**Hand-over after the visit to a verge and embankment contractor**

They mow road and canal banks with their own crews and pay for every repair. Today men with brush cutters work the steep parts, and they want them off the slope. They need a remote-controlled slope mower, petrol driven, with a winch for the steepest banks. Other contractors ask for the same, so plan for 200 a year.

What it has to do:
- Cut 800 mm wide, at 60 to 110 mm, set from the handset.
- Work on 40° without the rope and on 55° with it, at any heading. Banks are up to 20 m long.
- Drive at 6 km/h on the flat.
- Change direction on a bank without tearing the turf. Torn turf washes out, and they pay for it.
- Run two hours on a tank.
- Stop engine, blade and travel if the radio signal is lost.
- Keep the blade tips at or below 96.5 m/s, as ANSI B71 asks.

Limits:
- No more than 1.5 m over everything in either direction when folded up for transport, to stand between the sides of their trailers.
- No more than 350 kg ready to work.
- It must take the wheels they already stock: 16 x 6.50-8 lug tyres, 406 mm across and 165 wide, on rims with three M10 bolts on a 90 mm circle.

It lives outdoors in rain, dust and wet clippings, and it will hit stones and kerbs. Their fitters have hand tools and a welder, no test bench. They want to change a blade or a wheel on the verge, and to swap a damaged corner in the yard.

Price: they will pay about €22,000, which leaves us roughly €10,000 for parts and labour.

Our shop cuts, forms, welds and coats metal, machines and cuts gears. Regular suppliers cast, forge, extrude, mould plastics and rubber, and sell hydraulics and machine elements.

---

## What the bank asks of the machine

I size structure and travel at the 350 kg limit, which weighs 3,430 N.

| Case | Working | Result |
|---|---|---|
| Climbing 40° | 3,430 × sin 40° | 2.2 kN at the tyres |
| Standing across 40°, two lower wheels carry all | 3,430 × sin 40° / 2; × cos 40° / 2 | 1.1 kN sideways and 1.3 kN upright per wheel |
| Hanging on 55° | 3,430 × sin 55° | 2.8 kN on the rope |
| Blade tips | 96.5 / (π × 0.8) | at most 2,300 rpm |

## Turning without tearing turf

| Choice | Alternative | Why it loses |
|---|---|---|
| Four wheels that swivel together, endlessly | Skid steering | Tyres scrub sideways with 3,430 × 0.8 × 0.475 m = 1.3 kNm |
| One hydraulic motor, belt and shafts to all wheels | A motor in each wheel | Four motors of about 100 cc, and oil through four endlessly turning joints; too dear for €10,000 |
| Engine and deck rise together | Fixed engine, rising blade | Needs another spindle and a drive that stretches 50 mm |
| Hydraulic winch | 12 V winch | 2.7 kN at 0.5 m/s draws over 110 A; the engine charges 20 A |

All wheels stay parallel, so they need no differential, and the body keeps its heading while the wheels choose the direction.

The blade sets the wheelbase. Along each diagonal come 400 mm of blade, 35 of air, 3 of deck wall, 27 of air and 207 of turning tyre with its studs: 672 mm. The steering axes therefore stand on a 950 mm square, and the machine measures 950 + 406 = 1,356 mm over its tyres.

## Power down through a turning leg

The engine is a 603 cc V-twin, governed to 2,300 rpm, where it gives about 9.4 kW. Its crank carries the blade through an electric clutch and brake. Two V-belts drive a 14 cc variable pump at 2,300 × 160/125 = 2,940 rpm, which feeds a 50 cc motor with about 37 l/min.

One toothed belt runs out and back along all four arms. In each leg a vertical shaft passes down the hollow steering tube to a 15:30 bevel pair, then a 12:40 chain reaches the axle.

- Torque: 93 Nm × 53/38 × 2 × 40/12 × 0.85 = about 730 Nm at the wheels, or 3.6 kN at the tyres against 2.2.
- Speed: 740 rpm × 38/53 / 2 × 12/40 = 80 rpm, or 6.1 km/h.

One 115 Nm worm gearmotor turns all legs through a 422-link chain: 115 × 32/14 × 0.95 = 250 Nm. The drive shafts push back with 130 Nm, and I estimate 110 for tyre scrub. That is a thin margin: if scrub measures over 120 Nm, the drive must ease while the legs turn. No wire or hose crosses the swivel.

## Legs that take the side load

The 50 mm steering tube, bored 36, runs in two taper roller bearings. At the lower one it sees 1.1 kN × 547 mm / 8,970 mm³ = 67 MPa.

The leg case is a 5 mm plate with a 4 x 35 mm band welded round it. Under the swivel head it carries 1.1 kN × 430 mm + 1.3 kN × 103 mm = 610 Nm, and 610 Nm / 3,460 mm³ = 176 MPa. A kerb's knock takes it to 290, which calls for S355. The axle housing slides in slots of the plate to tension the chain.

Each frame arm is a welded aluminium box, 120 wide and 58 high. At its root, (1.1 kN × 0.58 m + 1.3 kN × 0.32 m) / 36,000 mm³ gives about 30 MPa, and about 35 where a column passes through. A 2 kN knock makes that 53, under the 65 MPa at which welded 5052 yields; fatigue at its welds must still be worked out. Inboard of the root, plate and edge beams pass this moment from arm to arm with less metal, so the beams' welds must prove themselves in a load test. A steel plate of the same thickness would weigh almost three times as much.

## A deck that slides inside the frame

Four 20 mm columns stand on the deck and slide in plastic bushes whose middles are 268 mm apart in height. Their bores have 0.6 mm of play, to take up the spread of two weldments. Two self-locking 2,500 N actuators lift about 170 kg, or 1.7 kN. The engine's top rises through a 410 mm hole in the frame plate. Radius rods with slotted eyes bear only when a knock bends the columns.

## Holding on at 55°

The winch motor gives 190 Nm; on the full drum, 70 mm in radius, that pulls 2.7 kN. It shares the pump with the travel motor in parallel, so the flow divides as rope and wheels need it. Spring brakes hold both when pressure falls. The guide arm swings out and lines up with the rope.

Liquids run downhill too. The petrol pickup is a soft hose with a weight that follows the fuel, and the oil suction pipe draws from the middle of its tank's floor.

## How 200 a year shapes the pieces

At this volume and price I avoid injection moulds and press tools. Welded sheet and bar also suit a fitter with a welder, though the frame takes one for aluminium; whether they have it is still to be asked.

| Pieces | Material | Process and what it asks |
|---|---|---|
| Frame plate, arm floors and webs | aluminium 5052 | laser-cut flat, welded; bush seats reamed after welding |
| Frame beams, column sleeves | aluminium 6061, 6063 | sawn tube |
| Leg plates and bands | S355 | laser-cut; bent flat bar |
| Deck top, winch cheeks | S355 | laser-cut; cheeks folded |
| Deck walls, bay fronts, ribs | S235 | laser-cut; folded or rolled to single curves |
| Swivel heads | aluminium 6061 | square bar, machined from three sides |
| Corner and axle housings | aluminium 6061 | turned from thick tube |
| Steering tubes, hubs, axles | C45 | turned, keyed |
| Drive shafts | 42CrMo4 | turned, keyed |
| Columns | hardened shaft steel | sawn, tapped |
| Guards, bumpers | S235, zinc plated | bent tube |
| Blade | wear steel, 450 HB | laser-cut, folded, ground |
| Hood, corner covers | ASA | vacuum formed with draft, trimmed on a router |
| Fuel tank | HDPE | rotationally moulded, 5 mm wall |

Engine, clutch, hydraulics, gears, belts, chains, bearings, actuators, wheels and all electrics but the control board are bought.

## Hoses and leads

Four pressure hoses join pump, winch valve block and travel motor. The two that reach the frame have slack for the 50 mm lift, as has the steering motor's lead. The stop button and the receiver's fail-safe relay lie in series, ahead of run relay, clutch, valves and engine.

## Building it, and mending it in the yard

The deck is built up first, with engine, tanks and winch. The frame is lowered over the columns and pinned to the actuators. Legs go in from below, then chain, belt and the ring that holds the idler bolts' tops, and the hood last.

A wheel comes off with three bolts, the blade with two, a leg's lid with five screws. The four legs are alike, so one spare serves every corner, but swapping it means taking off hood and corner cover and freeing belt and steering chain.

## Check against the brief

| Target | Verdict |
|---|---|
| Cut 800 mm, at 60 to 110 | width met, 2 × 400 mm of blade. The height, set through the receiver, runs from 60 to 60 + 50 = 110 only on round tyres: measure how far they flatten, shorten the blade holder by as much, and fold the blade's wings lower to match, as they pass only 8 mm under the silencer tray |
| 40° without rope | the motor's torque is enough; grip (a coefficient of 0.84) and tipping to be tested. So are the gears: if the two lower wheels do all the climbing, each axle passes 224 Nm, against an even share of 182. At the 0.8 I took for skid steering, bare tyres slide from 38.7° and lack 0.1 kN at 40°, and a sliding mower can hit someone: so each of a tyre's 28 lugs has a steel stud screwed in, which stands 6 mm out. It sits on the tread's shoulder, where its tip lies 203 − 199 = 4 mm inside the crown, so it bites only once the tyre has flattened or sunk in by more than that. Before release the studs must be proven on wet turf with the rope attached. They take 4 mm of the air beside the deck, may mark the turf and load the steering, which has only 10 Nm to spare at full drive torque, but 250 − 110 − 130 × 2.2 / 3.6 = 61 Nm at the pull that 40° takes |
| 55° on the rope | to be tested: rated pull is 2.7 kN, and 350 kg needs 2.8; the wheels must help. The engine's lubrication also needs proof, here and at 40°, or a sump made for such angles. "Any heading" is missed here for the body: its winch end must face uphill, and only the wheels may head any way. To ask the buyer: is it enough that the mower travels in every direction while its winch end stays uphill? |
| 20 m banks | met, 25 m of rope less 1.3 for five turns left on the drum |
| 6 km/h | to be tested; 6.1 by calculation, before any leakage in the motor or flattening of the tyres. If it falls short, a motor pulley of 40 teeth gives 6.4, and 3.4 kN |
| Turf | to be tested, with the studs in; if they tear it, the legs must turn only while rolling |
| Two hours | to be tested; 11 l at about 4.4 l/h gives 2.5 h |
| Stop on signal loss | provided for; to be tested |
| 96.5 m/s | to be tested; 96.3 at the set speed leaves almost no margin, so every governor must be set with the blade running free, low enough that its swings stay within 2,300 rpm |
| 1.5 m | met, at most 1,363 mm over the studs, with guide arm and side guards folded up |
| 350 kg | to be tested. I budgeted 288 kg; the pieces add up to about 318 dry, some 332 filled |
| Stock wheels | met for tyre size and three M10 on 90 mm; the rims' centre hole must also pass the 46 mm hub, to be measured. Spares need the studs too |
| Rain, dust, clippings, stones | to be tested; legs are sealed and the power box is IP65, but belt and steering chain are only covered. On a stone the blade's clutch slips |
| Blade or wheel on the verge, corner in the yard | to be tested; a corner also needs a hook spanner |
| €10,000 | not costed; the parts list must be priced before release. Served by one travel motor, one steering motor, welded sheet and formed covers |

A 2 kN side knock on a loaded wheel takes the leg case to 995 Nm / 3,460 mm³ = 290 MPa, if the lid gives no help. Kerbs will deal such knocks, and a 3 mm band would let them reach about 375 MPa, past the case's yield. The fourth millimetre lies outside, clear of the chain, and costs 1.3 kg. Under a harder knock the case bends before the steering tube does.

Trade-offs I accept:
- The legs have no angle sensors; the operator steers by sight.
- A full turn of the steering rolls each wheel by 0.15 turn.

design.py (build123d, millimetres) builds the pieces and their assembly, and ends with product, the parts list, where each made piece names the folder of its shop programs. Its other words: bodies: what moves as one, the first standing still; joins: how the copies of a body hold; joints: a tree, each at 0 in the pose drawn; stops: copies that meet at the end of a range; loops: pins that close a linkage; couples: gears, screws, belts and cables; rolls: how it runs on the floor; cables: drawn only; order: each copy with the way it comes from, and how far; show: about six seconds of the product at work; along: threaded on before the wire is fixed; yearly: how many are made in a year; spec: the ratings, loads, sizes and flows of such a product; drives: what moves each axis; tools: tool points with their payload. Part 1 of 5:

FILE: design.py
"""Radio-controlled slope mower with four swivelling driven wheels and a rope winch.

The wheel frame (an X of four arms) carries the legs, the steering chain and the drive belt.
The deck with engine, tanks, winch and hood slides in it on four columns; it stands at its lowest cut.
"""
import math
from collections import namedtuple
from functools import cache

from build123d import *


# ---------------------------------------------------------------- helpers
UP, DOWN = (0, 0, 1), (0, 0, -1)
ON = (Align.CENTER, Align.CENTER, Align.MIN)
CUT = Mode.SUBTRACT
PITCH = {3: 0.5, 4: 0.7, 5: 0.8, 6: 1, 8: 1.25, 10: 1.5, 12: 1.75, 16: 2, 20: 1.5}  # M20 is the fine thread of the oil ports
Drilled = namedtuple("Drilled", "at along d depth kind")  # kind: clear, reamed, dowel (reamed blind), tapped (blind) or tapped through


def sin(angle):
    return math.sin(math.radians(angle))


def cos(angle):
    return math.cos(math.radians(angle))


def tan(angle):
    return math.tan(math.radians(angle))


def polar(r, angle):
    return r * cos(angle), r * sin(angle)


def ring(across, count, first=0):
    return [polar(across / 2, first + 360 * k / count) for k in range(count)]


def corners(x, y):
    return [(-x, -y), (x, -y), (x, y), (-x, y)]


def shifted(at, spots):
    return [(at[0] + x, at[1] + y) for x, y in spots]


def facing(at, way):
    """A place whose z axis points that way."""
    return Location(Plane(origin=at, z_dir=way))


def over(hole, grip):
    """The place of a screw that goes through grip of material into that hole."""
    return facing(Vector(hole.at) - Vector(hole.along) * grip, -Vector(hole.along))


def holes_at(spots, z, along, d, depth, kind):
    return [Drilled((x, y, z), along, d, depth, kind) for x, y in spots]


def outline(points, radius=0, plane=Plane.XY):
    """A closed outline, with rounded corners if a radius is given."""
    with BuildSketch(plane) as sketch:
        with BuildLine():
            Polyline(*points, close=True)
        make_face()
        if radius:
            fillet(sketch.vertices(), radius)
    return sketch.sketch


def broken(points, edge=0.5):
    """A half section (radius, height), counter-clockwise, with a lead-in chamfer on each outside corner."""
    out = []
    for a, b, c in zip(points[-1:] + points, points, points[1:] + points[:1]):
        p, q = Vector(a) - Vector(b), Vector(c) - Vector(b)
        if b[0] > 0 and q.cross(p).Z > 0 and abs(p.dot(q)) < 1e-6 and min(p.length, q.length) > 2 * edge:
            out += [tuple(Vector(b) + v.normalized() * edge)[:2] for v in (p, q)]
        else:
            out.append(b)
    return out


def half_section(points):
    return outline(points, plane=Plane.XZ)


def sleeve_section(bore, outside, length, edge=0.5):
    return broken([(bore / 2, 0), (outside / 2, 0), (outside / 2, length), (bore / 2, length)], edge)


def rod(at, way, d, length, mode=Mode.ADD):
    with Locations(facing(at, way)):
        Cylinder(d / 2, length, align=ON, mode=mode)


def block(x0, x1, y0, y1, z0, z1, radius=0, mode=Mode.ADD):
    extrude(outline([(x0, y0), (x1, y0), (x1, y1), (x0, y1)], radius, Plane.XY.offset(z0)), z1 - z0, dir=UP, mode=mode)


def drill(holes):
    """Threads are plain; a blind one has three pitches of core hole and the drill's point below it."""
    for hole in holes:
        r, deep = hole.d / 2, hole.depth
        side = [(r, deep), (0, deep)]
        if hole.kind in ("tapped", "dowel"):
            core, floor = (r - PITCH[hole.d] / 2, deep + 3 * PITCH[hole.d]) if hole.kind == "tapped" else (r - 0.1, deep + 2)
            side = [(r, deep), (core, deep), (core, floor), (0, floor + core / tan(59))]
        tool = Solid.revolve(half_section([(0, 0), (r, 0), *side]).face(), 360, Axis.Z)
        add(facing(hole.at, hole.along) * tool, mode=CUT)


# DIN 6885 by shaft: width, height, depth in the shaft. The wall of the 50 steering tube takes only the key of a 30 shaft.
KEYS = {15: (5, 5, 3), 20: (6, 6, 3.5), 25: (8, 7, 4), 25.4: (6.35, 6.35, 3.6), 30: (8, 7, 4), 50: (8, 7, 4)}
Keyway = namedtuple("Keyway", "shaft middle length square turn", defaults=(True, 0))  # a square-ended key (form B) bears on all its length


def seat_long(way):
    return way.length + KEYS[way.shaft][0] * way.square


def key_in(way):
    return Rot(0, 0, way.turn) * Pos(way.shaft / 2 - KEYS[way.shaft][2], 0, way.middle)


def keyway(way):
    width, _, depth = KEYS[way.shaft]
    with BuildSketch(Plane(key_in(way) * Location(Plane.YZ))) as slot:
        SlotOverall(seat_long(way), width, rotation=90)
    extrude(slot.sketch, depth + 1, mode=CUT)


def key_top(shaft):
    return shaft / 2 - KEYS[shaft][2] + KEYS[shaft][1] + 0.3


def hub_keyway(shaft, length, start=0, twin=False):
    block(-key_top(shaft) * twin, key_top(shaft), -KEYS[shaft][0] / 2, KEYS[shaft][0] / 2, start, length, mode=CUT)


def bent(steps):
    """The centre line of a bar that leaves the origin along x: a number is a straight, (angle, radius) a bend to the left."""
    at, heading, edges = Vector(0, 0, 0), 0, []
    for step in steps:
        if isinstance(step, tuple):
            angle, radius = step
            side = math.copysign(90, angle)
            centre = at + Vector(polar(radius, heading + side))
            middle, end = (centre + Vector(polar(radius, heading - side + angle * k)) for k in (0.5, 1))
            edges.append(Edge.make_three_point_arc(at, middle, end))
            heading += angle
        else:
            end = at + Vector(polar(step, heading))
            edges.append(Edge.make_line(at, end))
        at = end
    return Wire(edges)


def tube_section(d, wall, plane=Plane.YZ):
    with BuildSketch(plane) as section:
        Circle(d / 2)
        Circle(d / 2 - wall, mode=CUT)
    return section.sketch


def bar_section(thick, wide):
    return outline(corners(thick / 2, wide / 2), plane=Plane.YZ)


Fold = namedtuple("Fold", "points thick plane radius", defaults=(1.3,))  # the middle line of a folded sheet; its inside radius is in thicknesses


def folded(fold):
    with BuildSketch(fold.plane) as section:
        with BuildLine():
            FilletPolyline(*fold.points, radius=(fold.radius + 0.5) * fold.thick)
        trace(line_width=fold.thick)
    return section.sketch


def loop(wheels, out):
    """What a belt encloses, out beyond its pitch line. Wheels are (x, y, radius), counter-clockwise; the radius of one behind the belt is negative."""
    runs = []
    for (x0, y0, r0), (x1, y1, r1) in zip(wheels, wheels[1:] + wheels[:1]):
        normal = math.degrees(math.atan2(y1 - y0, x1 - x0) - math.acos((r0 - r1) / math.hypot(x1 - x0, y1 - y0)))
        runs.append((normal, Vector(x0, y0) + Vector(polar(r0 + out, normal)), Vector(x1, y1) + Vector(polar(r1 + out, normal))))
    edges = []
    for (x, y, r), before, after in zip(wheels, runs[-1:] + runs, runs):
        wrap = (after[0] - before[0]) % 360 - (360 if r < 0 else 0)
        edges += [Edge.make_three_point_arc(before[2], Vector(x, y) + Vector(polar(r + out, before[0] + wrap / 2)), after[1]), Edge.make_line(after[1], after[2])]
    return Face(Wire(edges))


# ---------------------------------------------------------------- main sizes
TYRE_R, TYRE_W, RIM_R = 203, 165, 101.5  # 16 x 6.50-8
HALF = (1356 - 2 * TYRE_R) / 2  # the steering axes stand on a square of 950
ARM = HALF * math.sqrt(2)
STEER = 30
LIFT = 50
CORNERS = "ABCD"  # front right, back right, back left, front left
ARMS = [Rot(0, 0, 90 * k - 45) for k in range(4)]  # x runs out along the arm
SIDES = [Rot(0, 0, 90 * k) for k in range(4)]  # -y runs out: winch, battery, oil tank, fuel tank
AXES = [tuple((arm * Pos(ARM, 0)).position)[:2] for arm in ARMS]
LEGS = [Location((x, y, 0), (0, 0, STEER)) for x, y in AXES]  # y runs along the axle to the leg case
ALONG_Y = Rot(-90, 0, 0)
FLIP = Rot(180, 0, 0)

# ---------------------------------------------------------------- hood and corner covers
HOOD_RIM, HOOD_TOP, HOOD_END, HOOD_WALL = 540, 913 - LIFT, 467, 2.7
HOOD_WAIST, HOOD_CREASE, HOOD_SHELF, HOOD_EDGE = 354, 732, 83, 9
DRAFT = 3
SKIRT = 40  # the formed sheet runs this far past the trim line
POCKET_FLOOR, POCKET_W, POCKET_FROM = 719, 62, 370
WINDOW_HALF, WINDOW_TOP, WINDOW_R = 83, 676, 10  # lets an arm with its chain and belt out of the hood
WINDOW = Pos(HOOD_END, 0, WINDOW_TOP) * Rot(0, 90 + DRAFT, 0)  # x runs down, z out
COLUMN_U = 400
SCALE_X, SCALE_TOP, SCALE_TICK, TICK_BALL, TICK_DEEP = 236, 704, 14, 3, 0.7  # cutting-height scale on both sides of two corner covers


def dome(r):
    return HOOD_TOP - 134 * (r / 470) ** 2.5


def on_dome(x, y):
    r = math.hypot(x, y)
    slope = dome(r - 0.5) - dome(r + 0.5)
    return Vector(x, y, dome(r)), Vector(slope * x / r, slope * y / r, 1).normalized()


def into_dome(x, y, d):
    at, normal = on_dome(x, y)
    return Drilled(tuple(at + normal), tuple(-normal), d, HOOD_WALL + 2, "clear")


HANDLE_FEET, STOP_SPOT = [(-64, -186), (64, -186)], (-48, -150)
HOOD_HOLES = [*holes_at(ring(2 * COLUMN_U, 4, -45), POCKET_FLOOR, DOWN, 10, HOOD_WALL + 1, "clear"),
              *[into_dome(x, y, 6.6) for x, y in HANDLE_FEET], into_dome(*STOP_SPOT, 22.5)]


def hood_wall_y(x):
    return -HOOD_WAIST - 44 * (x / 264) ** 2


def hood_rib(x):
    """The air beside the hood at x: wall, crease, shelf and the flank of the scoop."""
    full = cos(90 * x / 330) ** 2.2
    crease = Vector(x, hood_wall_y(x), HOOD_CREASE - 42 * (x / 300) ** 4)
    valley = crease + Vector(0, HOOD_SHELF * full, 12 + 0.27 * HOOD_SHELF * full)
    foot = Vector(x, crease.Y - 262 * tan(DRAFT), 470)
    head = valley + Vector(0, 0.035 + 0.485 * full ** 0.6, 1) * (900 - valley.Z)

    def toward(a, b, length):
        return a + (b - a).normalized() * length

    shelf = (valley - crease).length
    poles = [foot, toward(crease, foot, 60), toward(crease, foot, 12), crease, toward(crease, valley, 0.2 * shelf), toward(crease, valley, 0.5 * shelf),
             valley, toward(valley, head, 8 + 20 * full), toward(valley, head, 70), head]
    back = Wire.make_polygon([head, (x, -600, head.Z), (x, -600, foot.Z), foot], close=False)
    return Wire([Edge.make_bspline(poles, [0, 0, 0, *range(8), 7, 7, 7], 3), *back.edges()])


def creases(solid, above):
    """The edges above that height at which two faces meet at an angle."""
    faces, found = {}, []
    for face in solid.faces():
        for edge in face.edges():
            faces.setdefault(edge, []).append(face)
    for edge, pair in faces.items():
        at = edge.position_at(0.5)
        if len(pair) == 2 and at.Z > above and pair[0].normal_at(at).get_angle(pair[1].normal_at(at)) > 10:
            found.append(edge)
    return found


@cache
def hood_form():
    """The formed dome before it is trimmed: outer body and shell."""
    base = HOOD_RIM - SKIRT
    side = Solid.make_loft([hood_rib(x) for x in range(-300, 301, 30)])
    with BuildPart() as pocket:
        with BuildSketch(Plane.XY.offset(POCKET_FLOOR)):
            with Locations((POCKET_FROM + 80, 0)):
                SlotOverall(160, POCKET_W)
        extrude(amount=120, taper=-6)
        fillet(pocket.faces().sort_by(Axis.Z)[0].edges(), 6)
    with BuildPart() as body:
        with BuildSketch(Plane.XZ.rotated((0, 0, 45))):
            with BuildLine():
                Spline([(r, dome(r)) for r in range(0, 561, 70)], tangents=[(1, 0), (1, dome(560.5) - dome(559.5))])
                Polyline((560, dome(560)), (560, base), (0, base), (0, HOOD_TOP))
            make_face()
        revolve(axis=Axis.Z)
        for place in SIDES:
            add(place * side, mode=CUT)
        for arm in ARMS:
            split(bisect_by=Plane(arm * facing((HOOD_END, 0, HOOD_CREASE), (-1, 0, -tan(DRAFT)))))
        fillet(creases(body.part, base + 1), HOOD_EDGE)
        for arm in ARMS:
            add(arm * pocket.part, mode=CUT)
        fillet(creases(body.part, base + 1), 6)
        outer = body.part
        offset(amount=-HOOD_WALL, openings=body.faces().sort_by(Axis.Z)[0])
    return outer, body.part


@cache
def scale_ticks():
    """The two ends of each tick's middle line, beside the arm that runs along x."""
    ends = []
    for z in (SCALE_TOP, SCALE_TOP - LIFT / 2, SCALE_TOP - LIFT):
        hits = [hood_form()[0].find_intersection_points(Axis((x, -600, z), (0, 1, 0)))[0] for x in (SCALE_X - SCALE_TICK, SCALE_X)]
        ends.append([(ARMS[0].inverse() * Pos(at + normal * (TICK_BALL / 2 - TICK_DEEP))).position for at, normal in hits])
    return ends + [[Vector(p.X, -p.Y, p.Z) for p in pair] for pair in ends]


def make_hood():
    ticks = scale_ticks()
    with BuildPart() as tick:
        with BuildSketch(Plane.XZ):
            long = (ticks[0][1] - ticks[0][0]).length
            SlotCenterToCenter(long, TICK_BALL, rotation=90)
            split(bisect_by=Plane.YZ)
        revolve(axis=Axis.Z)
    with BuildPart() as window:
        block(0, WINDOW_TOP - HOOD_RIM + 20, -WINDOW_HALF, WINDOW_HALF, -6, 30, WINDOW_R)
    with BuildPart() as hood:
        add(hood_form()[1])
        split(bisect_by=Plane.XY.offset(HOOD_RIM))
        for arm in ARMS:
            add(arm * WINDOW * window.part, mode=CUT)
        with Locations(*[arm * facing((a + b) / 2, b - a) for arm in ARMS[1::2] for a, b in ticks]):
            add(tick.part, mode=CUT)
        drill(HOOD_HOLES)
    return hood.part


COVER_ROOT, COVER_TIP, COVER_RIM, COVER_WALL = 480, 777, 545, 2.2
COVER_HALF, COVER_TAPER, COVER_DRAFT, COVER_EDGE = 97, 4, 3, 10
COVER_TOP = [(COVER_ROOT - SKIRT, 751), (620, 694), (800, 685)]  # hollow curve of the top
FLARE_END, FLARE_HALF, FLARE_TOP = 708, 97, 582  # the bulge over each leg of the bumper
NOSE_FROM, NOSE_RIM = 700, 563
STAY_U, STAY_Z, STAY_T = 496, 708, 10  # carries the corner cover
COVER_NORMAL = Vector(sin(COVER_TAPER), cos(COVER_TAPER), tan(COVER_DRAFT)).normalized()


def cover_half(u, z):
    return COVER_HALF - (u - COVER_ROOT) * tan(COVER_TAPER) - (z - COVER_RIM) * tan(COVER_DRAFT) / cos(COVER_TAPER)


COVER_HOLES = [Drilled((STAY_U, s * cover_half(STAY_U, STAY_Z), STAY_Z), (-COVER_NORMAL.X, -s * COVER_NORMAL.Y, -COVER_NORMAL.Z), 5.5, COVER_WALL + 1, "clear") for s in (-1, 1)]


@cache
def cover_form():
    base, back = COVER_RIM - SKIRT, COVER_ROOT - SKIRT
    tip = COVER_TIP + SKIRT * tan(COVER_DRAFT)
    nose = cover_half(tip, base) * cos(COVER_TAPER) / (1 - sin(COVER_TAPER))
    blend = (tip - nose + nose * sin(COVER_TAPER), nose * cos(COVER_TAPER))
    with BuildPart() as flare:
        for u, half in ((back, FLARE_HALF + 13), (FLARE_END + 10, FLARE_HALF)):
            side = [(half + 2.5, base), (half - 1, FLARE_TOP - 11), (half - 31, FLARE_TOP + 13)]
            with BuildSketch(Plane.YZ.offset(u)) as section:
                with BuildLine():
                    Polyline(*side, *[(-v, z) for v, z in reversed(side)], close=True)
                make_face()
                fillet(section.vertices().group_by(Axis.Y)[1], 8)
        loft(ruled=True)
        split(bisect_by=Plane(origin=(FLARE_END, 0, COVER_RIM), z_dir=(-1, 0, -tan(COVER_DRAFT + 1))))
        fillet(flare.faces().sort_by(Axis.X)[-1].edges().filter_by(lambda e: e.center().Z > base + 1), 3)
    with BuildPart() as body:
        with BuildSketch(Plane.XY.offset(base)):
            with BuildLine():
                Polyline((blend[0], blend[1]), (back, cover_half(back, base)), (back, -cover_half(back, base)), (blend[0], -blend[1]))
                ThreePointArc((blend[0], -blend[1]), (tip, 0), blend)
            make_face()
        extrude(amount=260, taper=COVER_DRAFT)
        with BuildSketch(Plane.XZ):
            with BuildLine():
                ThreePointArc(*COVER_TOP)
                Polyline(COVER_TOP[2], (800, 800), (back, 800), COVER_TOP[0])
            make_face()
        extrude(amount=120, both=True, mode=CUT)
        fillet([e for e in creases(body.part, 680) if e.center().X > back + 20], COVER_EDGE)
        add(flare.part)
        split(bisect_by=Plane.YZ.offset(back + 12))
        outer = body.part
        offset(amount=-COVER_WALL, openings=[body.faces().sort_by(Axis.Z)[0], body.faces().sort_by(Axis.X)[0]])
    return outer, body.part


def make_corner_cover():
    with BuildPart() as cover:
        add(cover_form()[1])
        split(bisect_by=Plane.XY.offset(COVER_RIM))
        split(bisect_by=Plane.YZ.offset(COVER_ROOT))
        block(NOSE_FROM, 800, -120, 120, COVER_RIM, NOSE_RIM, mode=CUT)
        drill([h._replace(at=tuple(Vector(h.at) - Vector(h.along) / 2)) for h in COVER_HOLES])
    return cover.part


# ---------------------------------------------------------------- wheel frame, aluminium
ARM_FLOOR, PLATE_Z, PLATE_T = 552, 604, 6  # plate and floor of the arms
PLATE_TOP = PLATE_Z + PLATE_T
ARM_HALF, ARM_FROM, ARM_END_R = 60, 352, 66
BEAM_OUT, BEAM_W, BEAM_H, BEAM_WALL, BEAM_R = 351, 20, 50, 3, 4
FAN_HOLE = 410  # the engine's fan housing rises through the plate
SLEEVE, SLEEVE_WALL, SLEEVE_Z, SLEEVE_FOOT_T = 80, 3, 336, PLATE_T
COLUMN_D, BUSH_D, BUSH_FLANGE, BUSH_LONG = 20, 25, 3, 18
SHIELD_ROOT, SHIELD_HALF, SHIELD_NOSE, SHIELD_NOSE_U = 78, 86, 71, 696  # the plate fills each corner cover under chain and belt, and keeps fingers out
# Between two legs lie 103 links of the steering chain, and 113 past its motor: whole links, so that the legs stand parallel.
# The second idler of each side stands in a slot, which trims that side; the slots of the motors take up 34 of belt and 50 of chain.
IDLER_SIDE, STEER_SIDE = [(-85, -262), (135, -262)], [(-80, -245), (80, -245)]
IDLERS = [tuple((side * Pos(*p)).position)[:2] for side, pair in zip(SIDES, (IDLER_SIDE, IDLER_SIDE, STEER_SIDE, IDLER_SIDE)) for p in pair]
IDLER_D, IDLER_H, IDLER_WASHER, IDLER_HOLE, IDLER_SLIDE = 100, 30, 3, 17, 6
IDLER_BRIDGE_Z, IDLER_BRIDGE_W = PLATE_TOP + 2 * (IDLER_WASHER + IDLER_H), 44  # a ring that holds the tops of the idler bolts
TRAVEL_AT, TRAVEL_SLIDE, MOTOR_BOLTS = (268, 25), 9, 106.4  # SAE A flange
STEER_AT, STEER_SLIDE, STEER_FEET = (0, 273), 13, corners(32, 26)
TRAVEL_BOLTS = shifted(TRAVEL_AT, ring(MOTOR_BOLTS, 2, -90))
STEER_BOLTS = shifted(STEER_AT, STEER_FEET)
HOUSING_D, HOUSING_Z, HOUSING_PCD, STEER_BOSS = 108, 538, 94, 66
ACTUATOR_AT = (246, -142)
ACTUATORS = [Rot(0, 0, turn) * Pos(*ACTUATOR_AT) for turn in (0, 180)]
CLEVIS_GAP, CLEVIS_T, CLEVIS_LONG, CLEVIS_PIN, CLEVIS_BOLTS = 36, 3, 72, 28, 54
CLEVIS_SPOTS = [tuple((place * Pos(0, s * CLEVIS_BOLTS / 2)).position)[:2] for place in ACTUATORS for s in (-1, 1)]
FRAME_HOLES = holes_at(ring(2 * COLUMN_U, 4, -45), PLATE_T, DOWN, BUSH_D, PLATE_T, "reamed")


def idler_holes():
    with BuildSketch(mode=Mode.PRIVATE) as holes:
        with Locations(*IDLERS[::2]):
            Circle(IDLER_HOLE / 2)
        for k, spot in enumerate(IDLERS[1::2]):
            with Locations(spot):
                SlotCenterToCenter(2 * IDLER_SLIDE, IDLER_HOLE, rotation=90 * k + 90)
    return holes.sketch


def make_frame_plate():
    side = [(BEAM_OUT * math.sqrt(2) - SHIELD_ROOT, SHIELD_ROOT), (COVER_ROOT + 4, SHIELD_ROOT), (COVER_ROOT + 8, SHIELD_HALF), (SHIELD_NOSE_U, SHIELD_NOSE)]
    with BuildPart() as plate:
        with BuildSketch():
            add(outline([tuple((arm * Pos(u, v)).position)[:2] for arm in ARMS for u, v in [(u, -v) for u, v in side] + side[::-1]]))
            with Locations(*ring(2 * SHIELD_NOSE_U, 4, -45)):
                Circle(SHIELD_NOSE)
            with Locations(*AXES):
                Circle(STEER_BOSS / 2 + 1, mode=CUT)
                with Locations(*ring(HOUSING_PCD, 4)):
                    Circle(4.5, mode=CUT)
            Circle(FAN_HOLE / 2, mode=CUT)
            with Locations(*CLEVIS_SPOTS):
                Circle(3.3, mode=CUT)
            add(idler_holes(), mode=CUT)
            for spots, d, slide, angle in (([TRAVEL_AT], 83, TRAVEL_SLIDE, 0), (TRAVEL_BOLTS, 13, TRAVEL_SLIDE, 0), ([STEER_AT], 34, STEER_SLIDE, 90), (STEER_BOLTS, 9, STEER_SLIDE, 90)):
                with Locations(*spots):
                    SlotCenterToCenter(2 * slide, d, rotation=angle, mode=CUT)
        extrude(amount=PLATE_T)
        drill(FRAME_HOLES)
    return plate.part


def make_idler_bridge():
    line = outline(IDLERS)
    with BuildPart() as bridge:
        with BuildSketch():
            add(offset(line, IDLER_BRIDGE_W / 2, mode=Mode.PRIVATE))
            add(offset(line, -IDLER_BRIDGE_W / 2, mode=Mode.PRIVATE), mode=CUT)
            add(idler_holes(), mode=CUT)
        extrude(amount=PLATE_T)
    return bridge.part


BUMPER_U, BUMPER_Z, BUMPER_R, BUMPER_D, BUMPER_LEG = 738, 553, 84, 16, 178
BUMPER_PLATE_U, BUMPER_PLATE_T = 586, 4
TUBE_WALL, ROD_WALL, DRUM_WALL, HOOP_WALL, SLEEVE_R = 1.5, 2, 4, 2.5, 6
BUMPER_BOLTS = [(BUMPER_PLATE_U + u, v) for u, v in corners(13, 38)]
BUMPER_PATH = [BUMPER_LEG, (180, BUMPER_R), BUMPER_LEG]
ARM_HOLES = holes_at(BUMPER_BOLTS, PLATE_T, DOWN, 6, PLATE_T, "tapped through")


def make_arm_floor():
    with BuildPart() as floor:
        with BuildSketch():
            add(outline([(ARM_FROM, -ARM_HALF), (478, -ARM_HALF), (486, -84), (540, -84), (552, -ARM_HALF), (ARM, -ARM_HALF), (ARM, ARM_HALF), (ARM_FROM, ARM_HALF)]))
            with Locations((ARM, 0)):
                Circle(ARM_END_R)
                Circle(HOUSING_D / 2 + 0.15, mode=CUT)
            with Locations((COLUMN_U, 0)):
                Circle(COLUMN_D / 2 + 3, mode=CUT)
        extrude(amount=PLATE_T)
        drill(ARM_HOLES)
    return floor.part


WEB_T = 4


def make_arm_web():
    with BuildPart() as web:
        block(ARM_FROM, ARM + 20, ARM_FLOOR + PLATE_T, PLATE_Z, 0, WEB_T)
    return web.part


BEAM_Y = BEAM_OUT - BEAM_W / 2
BEAM_HALF = BEAM_Y - ARM_HALF * math.sqrt(2)


def make_frame_beam():
    with BuildPart() as beam:
        with BuildSketch(Plane.YZ):
            RectangleRounded(BEAM_W, BEAM_H, BEAM_R)
            RectangleRounded(BEAM_W - 2 * BEAM_WALL, BEAM_H - 2 * BEAM_WALL, BEAM_R - BEAM_WALL, mode=CUT)
        extrude(amount=BEAM_HALF + BEAM_W, both=True)
        for s in (-1, 1):
            split(bisect_by=Plane(origin=(s * BEAM_HALF, 0, 0), z_dir=(-s, -1, 0)))
    return beam.part


SLEEVE_LONG = ARM_FLOOR - SLEEVE_Z


def make_column_sleeve():
    with BuildPart() as sleeve:
        with BuildSketch():
            RectangleRounded(SLEEVE, SLEEVE, SLEEVE_R)
            RectangleRounded(SLEEVE - 2 * SLEEVE_WALL, SLEEVE - 2 * SLEEVE_WALL, SLEEVE_R - SLEEVE_WALL, mode=CUT)
        extrude(amount=SLEEVE_LONG)
    return sleeve.part


POST_AT, POST_D, POST_PIVOT, POST_TOP = (-217, -338), 22, 487, 499
POST_ON_ARM = tuple((ARMS[3].inverse() * Pos(*POST_AT)).position)[:2]
SLEEVE_FOOT_HOLES = holes_at([(0, 0)], SLEEVE_FOOT_T, DOWN, BUSH_D, SLEEVE_FOOT_T, "reamed")


def make_sleeve_foot():
    u, v = POST_ON_ARM[0] - COLUMN_U, POST_ON_ARM[1]
    half = SLEEVE / 2 + 4
    with BuildPart() as foot:
        with BuildSketch():
            add(outline([(-half, -half), (half, -half), (half, half), (u + 20, half + 8), (u + 20, v + 6), (u + 8, v + 20), (u - 8, v + 20), (u - 20, v + 6), (u - 20, half + 8), (-half, half)], 8))
            with Locations((u, v)):
                Circle(POST_D / 2 + 1, mode=CUT)
        extrude(amount=SLEEVE_FOOT_T)
        drill(SLEEVE_FOOT_HOLES)
    return foot.part


BUSH_BORE, BUSH_SEAT, BUSH_BARB = COLUMN_D + 0.6, BUSH_D + 0.08, BUSH_D + 0.7  # the play takes up the spread of the welded deck and frame
BARB_Z = BUSH_FLANGE + PLATE_T + 0.3
BUSH = [(BUSH_BORE / 2, 0.5), (BUSH_BORE / 2 + 0.5, 0), (15.5, 0), (16, 0.5), (16, BUSH_FLANGE), (BUSH_SEAT / 2, BUSH_FLANGE), (BUSH_SEAT / 2, BARB_Z), (BUSH_BARB / 2, BARB_Z), (BUSH_BARB / 2, BARB_Z + 1),
        (BUSH_D / 2 - 0.5, BUSH_LONG), (BUSH_BORE / 2 + 0.5, BUSH_LONG), (BUSH_BORE / 2, BUSH_LONG - 0.5)]


def turned(section, holes=(), keyways=()):
    with BuildPart() as piece:
        revolve(half_section(section), Axis.Z)
        drill(holes)
        for way in keyways:
            keyway(way)
    return piece.part


def make_column_bush():
    return turned(BUSH)


STAY_HALF = cover_half(STAY_U + STAY_T / 2, STAY_Z) - COVER_WALL / COVER_NORMAL.Y
STAY_HOLES = [Drilled((s * (STAY_HALF + 0.35), STAY_Z - 0.08, STAY_T / 2 - 0.15), (h.along[1], h.along[2], h.along[0]), 5, 14, "tapped") for s, h in zip((-1, 1), COVER_HOLES)]


def make_cover_stay():
    lean = 9 * tan(COVER_DRAFT)
    side = [(26, PLATE_TOP), (14, STAY_Z - 20), (40, STAY_Z - 9), (STAY_HALF + lean, STAY_Z - 9), (STAY_HALF - lean, STAY_Z + 9)]
    with BuildPart() as stay:
        extrude(outline([*side, *[(-v, z) for v, z in reversed(side)]]), STAY_T, dir=UP)
        drill(STAY_HOLES)
    return stay.part


def bent_tube(path, d, wall, holes=()):
    with BuildPart() as tube:
        sweep(tube_section(d, wall), bent(path))
        drill(holes)
    return tube.part


def make_bumper():
    return bent_tube(BUMPER_PATH, BUMPER_D, TUBE_WALL)


def make_bumper_plate():
    half = BUMPER_R - math.sqrt((BUMPER_D / 2) ** 2 - (BUMPER_Z - ARM_FLOOR) ** 2)
    with BuildPart() as plate:
        block(BUMPER_PLATE_U - 24, BUMPER_PLATE_U + 24, -half, half, 0, BUMPER_PLATE_T, 2)
        drill(holes_at(BUMPER_BOLTS, 0, UP, 6.6, BUMPER_PLATE_T, "clear"))
    return plate.part


# Radius rods: each runs askew from a post on the deck to the next arm, and swings as the deck is lifted.
# The lift moves the pin 2.2 along the slotted eye; a rod bears only when a knock bends the columns further than the slot allows.
ROD_SKEW, ROD_SPAN, ROD_PIVOT, ROD_D, EYE_T, EYE_REACH, EYE_SLOT, LUG_T = -7, 536, 536, 14, 6, 24, 5, 12
ROD_PLANES = [side * Location((*POST_AT, 0), (0, 0, ROD_SKEW)) for side in SIDES]
POST_SPOTS = [tuple(plane.position)[:2] for plane in ROD_PLANES]
ROD_RISE = math.degrees(math.atan2(ROD_PIVOT - POST_PIVOT, ROD_SPAN))
ROD_LONG = math.hypot(ROD_PIVOT - POST_PIVOT, ROD_SPAN)
ROD_Y = -POST_D / 2 - 4
RODS = [plane * Pos(ROD_SPAN, ROD_Y, ROD_PIVOT) * Rot(0, -ROD_RISE, 0) for plane in ROD_PLANES]
ROD_TUBE = ROD_LONG - 2 * EYE_REACH
LUG_HOLES = holes_at([(0, 0)], LUG_T, DOWN, 8, LUG_T, "tapped through")


def make_rod_lug():
    with BuildPart() as lug:
        with BuildSketch():
            add(outline([(-18, ARM_FLOOR - ROD_PIVOT), (-12, 0), (12, 0), (18, ARM_FLOOR - ROD_PIVOT)]))
            Circle(12)
        extrude(amount=LUG_T)
        drill(LUG_HOLES)
    return lug.part


def straight_tube(d, wall, length, holes=()):
    with BuildPart() as tube:
        extrude(tube_section(d, wall, Plane.XY), length)
        drill([hole._replace(depth=hole.depth + 1) for hole in holes])
    return tube.part


def make_radius_rod():
    return straight_tube(ROD_D, ROD_WALL, ROD_TUBE)


def rod_eye(slot):
    with BuildPart() as eye:
        with BuildSketch():
            Circle(11.5)
            add(outline([(0, -8), (EYE_REACH, -8), (EYE_REACH, 8), (0, 8)]))
            if slot:
                with Locations(((ROD_LONG - ROD_SPAN) / 2, 0)):
                    SlotCenterToCenter(slot, 10.3, mode=CUT)
            else:
                Circle(5.15, mode=CUT)
        extrude(amount=EYE_T)
    return eye.part


def make_rod_eye():
    return rod_eye(0)


def make_slotted_eye():
    return rod_eye(EYE_SLOT)


# ---------------------------------------------------------------- leg: steering tube, swivel head, chain case, axle
CROSS_Z = 475
HEAD_HALF, HEAD_BACK, CASE_Y, HEAD_LOW, HEAD_HIGH = 45, -44, 96, -45, 45  # the head, from square bar of 90, about the crossing of its two shafts
GEAR_ROOM, GEAR_ROOM_END, HEAD_SPIGOT = 79, 40, 50
HEAD_TOP = CROSS_Z + HEAD_HIGH
BEARINGS = {"6004": (20, 42, 12), "3004": (20, 42, 16), "6205": (25, 52, 15), "6006": (30, 55, 13), "32010": (50, 80, 20)}  # bore, outside, width
WIDE = {size: wide for size, (_, _, wide) in BEARINGS.items()}
TIGHT_SEAT = {size: outside / 2 - 0.01 for size, (_, outside, _) in BEARINGS.items()}  # radius of the N7 seat of an outer ring
CROSS_SEAT = 44
HEAD_BOLTS, CAP_BOLTS, TUBE_BOLTS = corners(30, 28), corners(34, 30), corners(35, 11)
HEAD_DOWELS, DOWEL_D, DOWEL_LONG, DOWEL_SUNK = ring(68, 2), 6, 14, 10  # locate the head on the leg plate
HEAD_HOLES = [*[Drilled((x, CASE_Y, z), (0, -1, 0), 8, 19, "tapped") for x, z in HEAD_BOLTS],
              *[Drilled((x, HEAD_BACK, z), (0, 1, 0), 5, 11, "tapped") for x, z in CAP_BOLTS],
              *holes_at(TUBE_BOLTS, HEAD_HIGH, DOWN, 8, 14, "tapped"),
              *[Drilled((x, CASE_Y, z), (0, -1, 0), DOWEL_D, DOWEL_SUNK, "dowel") for x, z in HEAD_DOWELS]]
HEAD_EDGE = 3


def make_swivel_head():
    seat = TIGHT_SEAT["3004"]
    room = [(0, HEAD_BACK), (GEAR_ROOM / 2 + 0.5, HEAD_BACK), (GEAR_ROOM / 2, HEAD_BACK + 0.5), (GEAR_ROOM / 2, GEAR_ROOM_END), (seat - 2, GEAR_ROOM_END),
            (seat - 2, CROSS_SEAT), (seat, CROSS_SEAT), (seat, CASE_Y - 0.5), (seat + 0.5, CASE_Y), (0, CASE_Y)]
    with BuildPart() as head:
        with BuildSketch(Plane.XZ.offset(-HEAD_BACK)):
            with Locations((0, (HEAD_LOW + HEAD_HIGH) / 2)):
                RectangleRounded(2 * HEAD_HALF, HEAD_HIGH - HEAD_LOW, HEAD_EDGE)
        extrude(amount=HEAD_BACK - CASE_Y)
        revolve(outline(room), Axis.Y, mode=CUT)
        revolve(half_section([(0, 0), (HEAD_SPIGOT / 2, 0), (HEAD_SPIGOT / 2, HEAD_HIGH - 0.5), (HEAD_SPIGOT / 2 + 0.5, HEAD_HIGH), (0, HEAD_HIGH)]), Axis.Z, mode=CUT)
        drill(HEAD_HOLES)
    return head.part


CAP_T = 3


def make_head_cap():
    with BuildPart() as cap:
        block(-HEAD_HALF, HEAD_HALF, HEAD_LOW, HEAD_HIGH, 0, CAP_T, 9)
        drill(holes_at(CAP_BOLTS, 0, UP, 5.5, CAP_T, "clear"))
    return cap.part


# Each leg turns in two taper roller bearings, back to back. Their static rating of 88 kN stands against 25 kN from a knock of 2 kN at the tyre.
TUBE_FLANGE, TUBE_D, TUBE_BORE, TUBE_TOP, LOCKNUT_Z = 8, 50, 36, 640, 628
SEAL_D, SEAL_W = 56, 8  # the lip seal under them
LOW_BEARING, TOP_BEARING = HOUSING_Z + SEAL_W + 1, PLATE_Z - WIDE["32010"]
SHAFT_BEARING, SHAFT_TOP_BEARING = HEAD_TOP + 6, TUBE_TOP - WIDE["3004"]
TUBE_THREAD, TUBE_RELIEF = (LOCKNUT_Z - 1, TUBE_TOP), TUBE_D - 2.4  # M50 x 1.5 for the KM10 lock nut
STEERING_TUBE = broken([(TIGHT_SEAT["6004"], HEAD_TOP - 5), (HEAD_SPIGOT / 2 - 0.02, HEAD_TOP - 5), (HEAD_SPIGOT / 2 - 0.02, HEAD_TOP), (HEAD_HALF - 1, HEAD_TOP), (HEAD_HALF - 1, HEAD_TOP + TUBE_FLANGE),
                        (SEAL_D / 2, HEAD_TOP + TUBE_FLANGE), (SEAL_D / 2, LOW_BEARING), (TUBE_D / 2, LOW_BEARING), (TUBE_D / 2, TUBE_THREAD[0] - 3.15), (TUBE_RELIEF / 2, TUBE_THREAD[0] - 3.15),
                        (TUBE_RELIEF / 2, TUBE_THREAD[0]), (TUBE_D / 2, TUBE_THREAD[0]), (TUBE_D / 2, TUBE_TOP), (TIGHT_SEAT["3004"], TUBE_TOP), (TIGHT_SEAT["3004"], SHAFT_TOP_BEARING),
                        (TUBE_BORE / 2, SHAFT_TOP_BEARING), (TUBE_BORE / 2, SHAFT_BEARING + WIDE["6004"]), (TIGHT_SEAT["6004"], SHAFT_BEARING + WIDE["6004"])])
TUBE_HOLES = holes_at(TUBE_BOLTS, HEAD_TOP, UP, 9, TUBE_FLANGE, "clear")
TUBE_KEY = Keyway(TUBE_D, PLATE_Z + 9.5, 18, square=False)


def make_steering_tube():
    return turned(STEERING_TUBE, TUBE_HOLES, [TUBE_KEY])


CUP_SEATS = (LOW_BEARING + WIDE["32010"], TOP_BEARING)
CORNER_HOUSING = broken([(TIGHT_SEAT["32010"], HOUSING_Z), (HOUSING_D / 2, HOUSING_Z), (HOUSING_D / 2, PLATE_Z), (TIGHT_SEAT["32010"], PLATE_Z), (TIGHT_SEAT["32010"], CUP_SEATS[1]),
                         (36, CUP_SEATS[1]), (36, CUP_SEATS[0]), (TIGHT_SEAT["32010"], CUP_SEATS[0])], 0.8)
HOUSING_HOLES = holes_at(ring(HOUSING_PCD, 4), PLATE_Z, DOWN, 8, 17, "tapped")
STEERING_SPACER = sleeve_section(TUBE_D + 0.3, 58, CUP_SEATS[1] - CUP_SEATS[0])  # faced to its pair of bearings, so that they run without play


def make_corner_housing():
    return turned(CORNER_HOUSING, HOUSING_HOLES)


def make_steering_spacer():
    return turned(STEERING_SPACER)


# A leg's share of the rated torque is 32 Nm on the drive shaft, 65 on the cross shaft and 182 on the axle; no key bears more than 120 MPa of it.
BELT_Z, BELT_W, PULLEY_TOP = 657, 20, 670
SHAFT_D, PINION_BORE, SHAFT_FILLET, PINION_FRONT, BEVEL_FRONT = 20, 15, 1.2, 27.5, 16.5  # the fronts of the gears are measured from their apex
SHAFT_FOOT = CROSS_Z + PINION_FRONT + 0.5
DRIVE_SHAFT = broken([(0, SHAFT_FOOT), (PINION_BORE / 2, SHAFT_FOOT), (PINION_BORE / 2, SHAFT_BEARING), (SHAFT_D / 2, SHAFT_BEARING), (SHAFT_D / 2, PULLEY_TOP - 0.5), (0, PULLEY_TOP - 0.5)], 0.4)
DRIVE_SHAFT_HOLES = [Drilled((0, 0, PULLEY_TOP - 0.5), DOWN, 8, 19, "tapped"), Drilled((0, 0, SHAFT_FOOT), UP, 6, 12, "tapped")]
DRIVE_SHAFT_KEY, PINION_KEY = Keyway(SHAFT_D, PULLEY_TOP - 15, 28), Keyway(PINION_BORE, SHAFT_FOOT + 9.5, 18)
CHAIN_Y, STACK_END = CASE_Y + 25, CASE_Y + 29
CROSS_SHAFT = broken([(0, BEVEL_FRONT - 4), (13, BEVEL_FRONT - 4), (13, BEVEL_FRONT), (SHAFT_D / 2, BEVEL_FRONT), (SHAFT_D / 2, STACK_END - 0.5), (0, STACK_END - 0.5)])
CROSS_SHAFT_HOLES = [Drilled((0, 0, STACK_END - 0.5), DOWN, 8, 19, "tapped")]
CROSS_SHAFT_KEY, BEVEL_KEY = Keyway(SHAFT_D, STACK_END - 14.5, 28), Keyway(SHAFT_D, CROSS_SEAT - 11.5, 22)
SHAFT_SPACER = sleeve_section(21, 25, SHAFT_TOP_BEARING - SHAFT_BEARING - WIDE["6004"])  # takes the pulley screw's pull past the balls
CROSS_SPACER = sleeve_section(SHAFT_D + 0.3, 26.5, CASE_Y - CROSS_SEAT - 2 * WIDE["3004"])


def make_drive_shaft():
    with BuildPart() as shaft:
        revolve(half_section(DRIVE_SHAFT), Axis.Z)
        fillet(shaft.edges().filter_by(GeomType.CIRCLE).filter_by_position(Axis.Z, SHAFT_BEARING - 0.1, SHAFT_BEARING + 0.1).sort_by(SortBy.RADIUS)[0], SHAFT_FILLET)
        drill(DRIVE_SHAFT_HOLES)
        keyway(DRIVE_SHAFT_KEY)
        keyway(PINION_KEY)
    return shaft.part


def make_shaft_spacer():
    return turned(SHAFT_SPACER)


def make_cross_shaft():
    return turned(CROSS_SHAFT, CROSS_SHAFT_HOLES, [CROSS_SHAFT_KEY, BEVEL_KEY])


def make_cross_spacer():
    return turned(CROSS_SPACER)


AXLE_D, AXLE_SEAT, AXLE_PCD, HUB_LONG, HUB_FACE, HUB_BOSS, WHEEL_PCD = 30, 30, 72, 29, 22, 46, 90
AXLE_SLIDE = (-1, 4)  # the axle housing slides down in slots of the leg plate to tension the chain
AXLE_ENDS = (AXLE_SEAT - HUB_LONG + 0.5, CASE_Y + HUB_LONG - 0.5)
AXLE = broken([(0, AXLE_ENDS[0]), (AXLE_D / 2, AXLE_ENDS[0]), (AXLE_D / 2, AXLE_ENDS[1]), (0, AXLE_ENDS[1])])
AXLE_HOLES = [Drilled((0, 0, AXLE_ENDS[0]), UP, 8, 19, "tapped"), Drilled((0, 0, AXLE_ENDS[1]), DOWN, 8, 19, "tapped")]
AXLE_KEYS = [Keyway(AXLE_D, middle, HUB_LONG - 1, turn=turn) for middle in (AXLE_SEAT - HUB_LONG / 2, CASE_Y + HUB_LONG / 2) for turn in (0, 180)]  # two to a hub
AXLE_HOUSING = broken([(25, AXLE_SEAT - 5), (44, AXLE_SEAT - 5), (44, CASE_Y), (TIGHT_SEAT["6006"], CASE_Y), (TIGHT_SEAT["6006"], AXLE_SEAT), (25, AXLE_SEAT)], 0.8)
AXLE_HOUSING_HOLES = holes_at(ring(AXLE_PCD, 4, 45), CASE_Y, DOWN, 8, 19, "tapped")
AXLE_SPACER = sleeve_section(AXLE_D + 0.3, 36, CASE_Y - AXLE_SEAT - 2 * WIDE["6006"])
HUB_FLANGE = 10
HUB = broken([(AXLE_D / 2, 0), (19, 0), (19, 2), (HUB_BOSS / 2, 2), (HUB_BOSS / 2, HUB_FACE - HUB_FLANGE), (55, HUB_FACE - HUB_FLANGE), (55, HUB_FACE), (HUB_BOSS / 2, HUB_FACE), (HUB_BOSS / 2, HUB_LONG), (AXLE_D / 2, HUB_LONG)])
KEY_WAY_IN = [(0, AXLE_PCD / 2)]  # through this hole in sprocket and hub a hexagon key reaches the screws of the axle housing
HUB_HOLES = holes_at(ring(WHEEL_PCD, 3, 30), HUB_FACE, DOWN, 10, HUB_FLANGE, "tapped through")
HUB_ACCESS = holes_at(KEY_WAY_IN, HUB_FACE, DOWN, 10, HUB_FLANGE, "clear")
WASHER_T = 4


def make_axle():
    return turned(AXLE, AXLE_HOLES, AXLE_KEYS)


def make_axle_housing():
    return turned(AXLE_HOUSING, AXLE_HOUSING_HOLES)


def make_axle_spacer():
    return turned(AXLE_SPACER)


def keyed_hub(section, holes, shaft, length, start=0, twin=False):
    with BuildPart() as hub:
        revolve(half_section(section), Axis.Z)
        hub_keyway(shaft, length, start, twin)
        drill(holes)
    return hub.part


def make_hub():
    return keyed_hub(HUB, HUB_HOLES + HUB_ACCESS, AXLE_D, HUB_LONG, twin=True)


def make_end_washer():
    with BuildPart() as washer:
        extrude(tube_section(36, 13.5, Plane.XY), WASHER_T)
    return washer.part


PINION_WASHER_D, PINION_WASHER_HOLE, PINION_WASHER_T = 19, 6.6, 5  # with a screw of class 12.9 it takes the pulley screw's pull


def make_pinion_washer():
    with BuildPart() as washer:
        extrude(tube_section(PINION_WASHER_D, (PINION_WASHER_D - PINION_WASHER_HOLE) / 2, Plane.XY), PINION_WASHER_T)
    return washer.part


CASE_R, CASE_T, BAND_T, BAND_W, LID_T, LUG_D = 96, 5, 4, 35, 2, 12
CASE_FLANK, CASE_LEAN, CASE_CORNER, CASE_LAND = 935.5, 18, 15, 8
BAND_R = CASE_R - BAND_T / 2
BAND_SIDE = [CASE_LAND, (CASE_LEAN, CASE_FLANK), CASE_LAND, (90 - CASE_LEAN, CASE_CORNER)]
BAND_RISE, BAND_INSET = tuple(bent(BAND_SIDE).edges().sort_by(Axis.Y)[-1].position_at(1))[:2]
BAND_TOP = BAND_R - BAND_INSET - 0.25
BAND_PATH = [BAND_TOP, *reversed(BAND_SIDE), (180, BAND_R), *BAND_SIDE, BAND_TOP]
BAND_START = Location((-0.25, BAND_RISE, 0), (0, 0, 180))  # the seam is at the top; the origin is on the axle
CASE_PLANE = Rot(90, 0, 0)


def lug_spots():
    """Five screw lugs stand outside the band: two on each flank, one at the foot."""
    flank = [(BAND_R - CASE_FLANK + (CASE_FLANK + BAND_T / 2 + LUG_D / 2) * cos(a), CASE_LAND + (CASE_FLANK + BAND_T / 2 + LUG_D / 2) * sin(a)) for a in (5.5, 14.5)]
    return [(0, -CASE_R - LUG_D / 2), *[(s * x, y) for x, y in flank for s in (-1, 1)]]


LUGS = lug_spots()
CASE_LUG = broken([(0, 0), (LUG_D / 2, 0), (LUG_D / 2, BAND_W), (0, BAND_W)])
CASE_LUG_HOLES = [Drilled((0, 0, 0), UP, 6, 12, "tapped")]


def case_outline():
    line = BAND_START * bent(BAND_PATH)
    with BuildSketch() as shape:
        make_face([*line.edges(), Edge.make_line((-0.25, BAND_RISE), (0.25, BAND_RISE))])
        offset(amount=BAND_T / 2)
        with Locations(*LUGS):
            Circle(LUG_D / 2 + 1)
    return shape.sketch


CROSS_ON_PLATE = (0, CROSS_Z - TYRE_R)
LEG_PLATE_HOLES = holes_at(shifted(CROSS_ON_PLATE, HEAD_DOWELS), 0, UP, DOWEL_D + 0.1, CASE_T, "clear")


def make_leg_plate():
    with BuildPart() as plate:
        with BuildSketch():
            add(case_outline())
            for spots, d in (([(0, 0)], HUB_BOSS + 3), (ring(AXLE_PCD, 4, 45), 9)):
                with Locations(*shifted((0, -sum(AXLE_SLIDE) / 2), spots)):
                    SlotCenterToCenter(AXLE_SLIDE[1] - AXLE_SLIDE[0], d, rotation=90, mode=CUT)
        extrude(amount=CASE_T, dir=UP)
        drill(holes_at([CROSS_ON_PLATE], 0, UP, 38, CASE_T, "clear") + holes_at(shifted(CROSS_ON_PLATE, HEAD_BOLTS), 0, UP, 9, CASE_T, "clear") + LEG_PLATE_HOLES)
    return plate.part


def bent_bar(path, thick, wide, holes=()):
    with BuildPart() as bar:
        sweep(bar_section(thick, wide), bent(path))
        drill(holes)
    return bar.part


def make_leg_band():
    return bent_bar(BAND_PATH, BAND_T, BAND_W)


def make_case_lug():
    return turned(CASE_LUG, CASE_LUG_HOLES)


def make_leg_lid():
    with BuildPart() as lid:
        extrude(case_outline(), LID_T, dir=UP)
        drill(holes_at(LUGS, 0, UP, 6.6, LID_T, "clear"))
    return lid.part


# ---------------------------------------------------------------- chains (ISO 08B-1), bevel gears and belts
CHAIN_PITCH, ROLLER_R, TIP, CHAIN_HALF = 12.7, 4.3, 3.5, 5.9
SMALL_TEETH, WHEEL_TEETH = 12, 40  # 272 apart, they take 69.76 links: a chain of 70 has its right slack
DRIVER_TEETH, STEER_TEETH, IDLER_TEETH = 14, 32, 21  # steering: on the motor, on the legs and on the idlers
STEER_CHAIN_Z, SPROCKET_T = 624.5, 6


def pitch_r(teeth):
    return CHAIN_PITCH / 2 / sin(180 / teeth)


def sprocket_outline(teeth, plane=Plane.XY):
    r = pitch_r(teeth)
    seat = 60 - 45 / teeth
    x, y = r - ROLLER_R * cos(seat), ROLLER_R * sin(seat)
    flank = (x + 9 * sin(seat), y + 9 * cos(seat) * 0.72)
    with BuildSketch() as gap:
        with BuildLine():
            ThreePointArc((x, -y), (r - ROLLER_R, 0), (x, y))
            Polyline((x, y), flank, (flank[0], -flank[1]), (x, -y))
        make_face()
    with BuildSketch(plane) as wheel:
        Circle(r + TIP)
        with PolarLocations(0, teeth):
            add(gap.sketch, mode=CUT)
    return wheel.sketch


def make_wheel_sprocket():
    with BuildPart() as sprocket:
        extrude(sprocket_outline(WHEEL_TEETH), SPROCKET_T)
        for spots, d in (([(0, 0)], HUB_BOSS + 0.2), (ring(WHEEL_PCD, 3, 30), 10.5), (KEY_WAY_IN, 10)):
            drill(holes_at(spots, 0, UP, d, SPROCKET_T, "clear"))
    return sprocket.part


def hub_sprocket(teeth, bore, nose, boss, middle, length):
    with BuildPart() as sprocket:
        revolve(half_section([(bore / 2, 0), (nose / 2, 0), (nose / 2, 2), (boss / 2, 2), (boss / 2, length), (bore / 2, length)]), Axis.Z)
        extrude(sprocket_outline(teeth, Plane.XY.offset(middle - 3.5)), 7)
        rod((0, 0, 0), UP, bore, length, CUT)
        hub_keyway(bore, length)
    return sprocket.part


def make_small_sprocket():
    return hub_sprocket(SMALL_TEETH, SHAFT_D, 27, 33, CHAIN_Y - CASE_Y, STACK_END - CASE_Y)


def make_steering_sprocket():
    return hub_sprocket(STEER_TEETH, TUBE_D, 60, STEER_BOSS, STEER_CHAIN_Z - PLATE_Z, LOCKNUT_Z - PLATE_Z)


MOTOR_SHAFT_D, MOTOR_SHOULDER, MOTOR_HUB_END = 25, 20, 61  # over the faces of the motors
WORM_SHOULDER = STEER_CHAIN_Z - PLATE_Z - 6


def make_steering_pinion():
    return hub_sprocket(DRIVER_TEETH, MOTOR_SHAFT_D, 38, 42, STEER_CHAIN_Z - PLATE_Z - WORM_SHOULDER, MOTOR_HUB_END - WORM_SHOULDER)


def chain(wheels):
    with BuildPart() as links:
        extrude(loop(wheels, CHAIN_HALF), 7, both=True)
        extrude(loop(wheels, -CHAIN_HALF), 7, both=True, mode=CUT)
        for x, y, r in wheels:
            rod((x, y, -3.9), UP, 2 * (abs(r) + TIP), 7.8, CUT)
    return links.part


def round_frame(corner_r, idler_r, side, motor):
    """Out and back along each arm, behind two idlers on each side, and round the motor between one pair of them."""
    wheels = []
    for k in range(4):
        wheels += [(*IDLERS[2 * k], -idler_r), *[motor] * (k == side), (*IDLERS[2 * k + 1], -idler_r), (*AXES[k], corner_r)]
    return wheels


def make_leg_chain():
    return chain([(0, 0, pitch_r(WHEEL_TEETH)), (*CROSS_ON_PLATE, pitch_r(SMALL_TEETH))])


def make_steering_chain():
    return chain(round_frame(pitch_r(STEER_TEETH), pitch_r(IDLER_TEETH), 2, (*STEER_AT, pitch_r(DRIVER_TEETH))))


BELT_PITCH, MOTOR_TEETH, SHAFT_TEETH, BELT_T = 8, 38, 53, 3  # the belt pulls 1.9 kN at the rated torque


def pulley_r(teeth):
    return teeth * BELT_PITCH / 2 / math.pi - 0.7


def belt(wheels, thick, wide):
    with BuildPart() as band:
        extrude(loop(wheels, thick), wide / 2, both=True)
        extrude(loop(wheels, 0), wide / 2, both=True, mode=CUT)
    return band.part


def make_drive_belt():
    return belt(round_frame(pulley_r(SHAFT_TEETH), IDLER_D / 2 + BELT_T, 1, (*TRAVEL_AT, pulley_r(MOTOR_TEETH))), BELT_T, BELT_W)

def timing_pulley(teeth, bore, nose, foot, end):
    r, low, high, top = pulley_r(teeth), BELT_Z - 11 - foot, BELT_Z + 11 - foot, end - foot
    with BuildPart() as pulley:
        revolve(half_section([(bore / 2, 0), (nose / 2, 0), (nose / 2, low - 1.5), (r + 3, low - 1.5), (r + 3, low), (r, low), (r, high), (r + 3, high), (r + 3, high + 1.5),
                              (r - 9, high + 1.5), (r - 9, low + 9), (21, low + 9), (21, top), (bore / 2, top)]), Axis.Z)
        with BuildSketch(Plane.XY.offset(low)):
            with PolarLocations(r - 0.6, teeth):
                Circle(2.6)
        extrude(amount=high - low, mode=CUT)
        hub_keyway(bore, top)
    return pulley.part


def make_shaft_pulley():
    return timing_pulley(SHAFT_TEETH, SHAFT_D, 26.5, TUBE_TOP, PULLEY_TOP)


def make_motor_pulley():
    return timing_pulley(MOTOR_TEETH, MOTOR_SHAFT_D, 40, PLATE_Z + MOTOR_SHOULDER, PLATE_Z + MOTOR_HUB_END)


BEVEL_MODULE, PINION_TEETH, BEVEL_TEETH, BEVEL_FACE = 2.5, 15, 30, 13  # 240 MPa at the root and 1120 on the flank at the rated torque
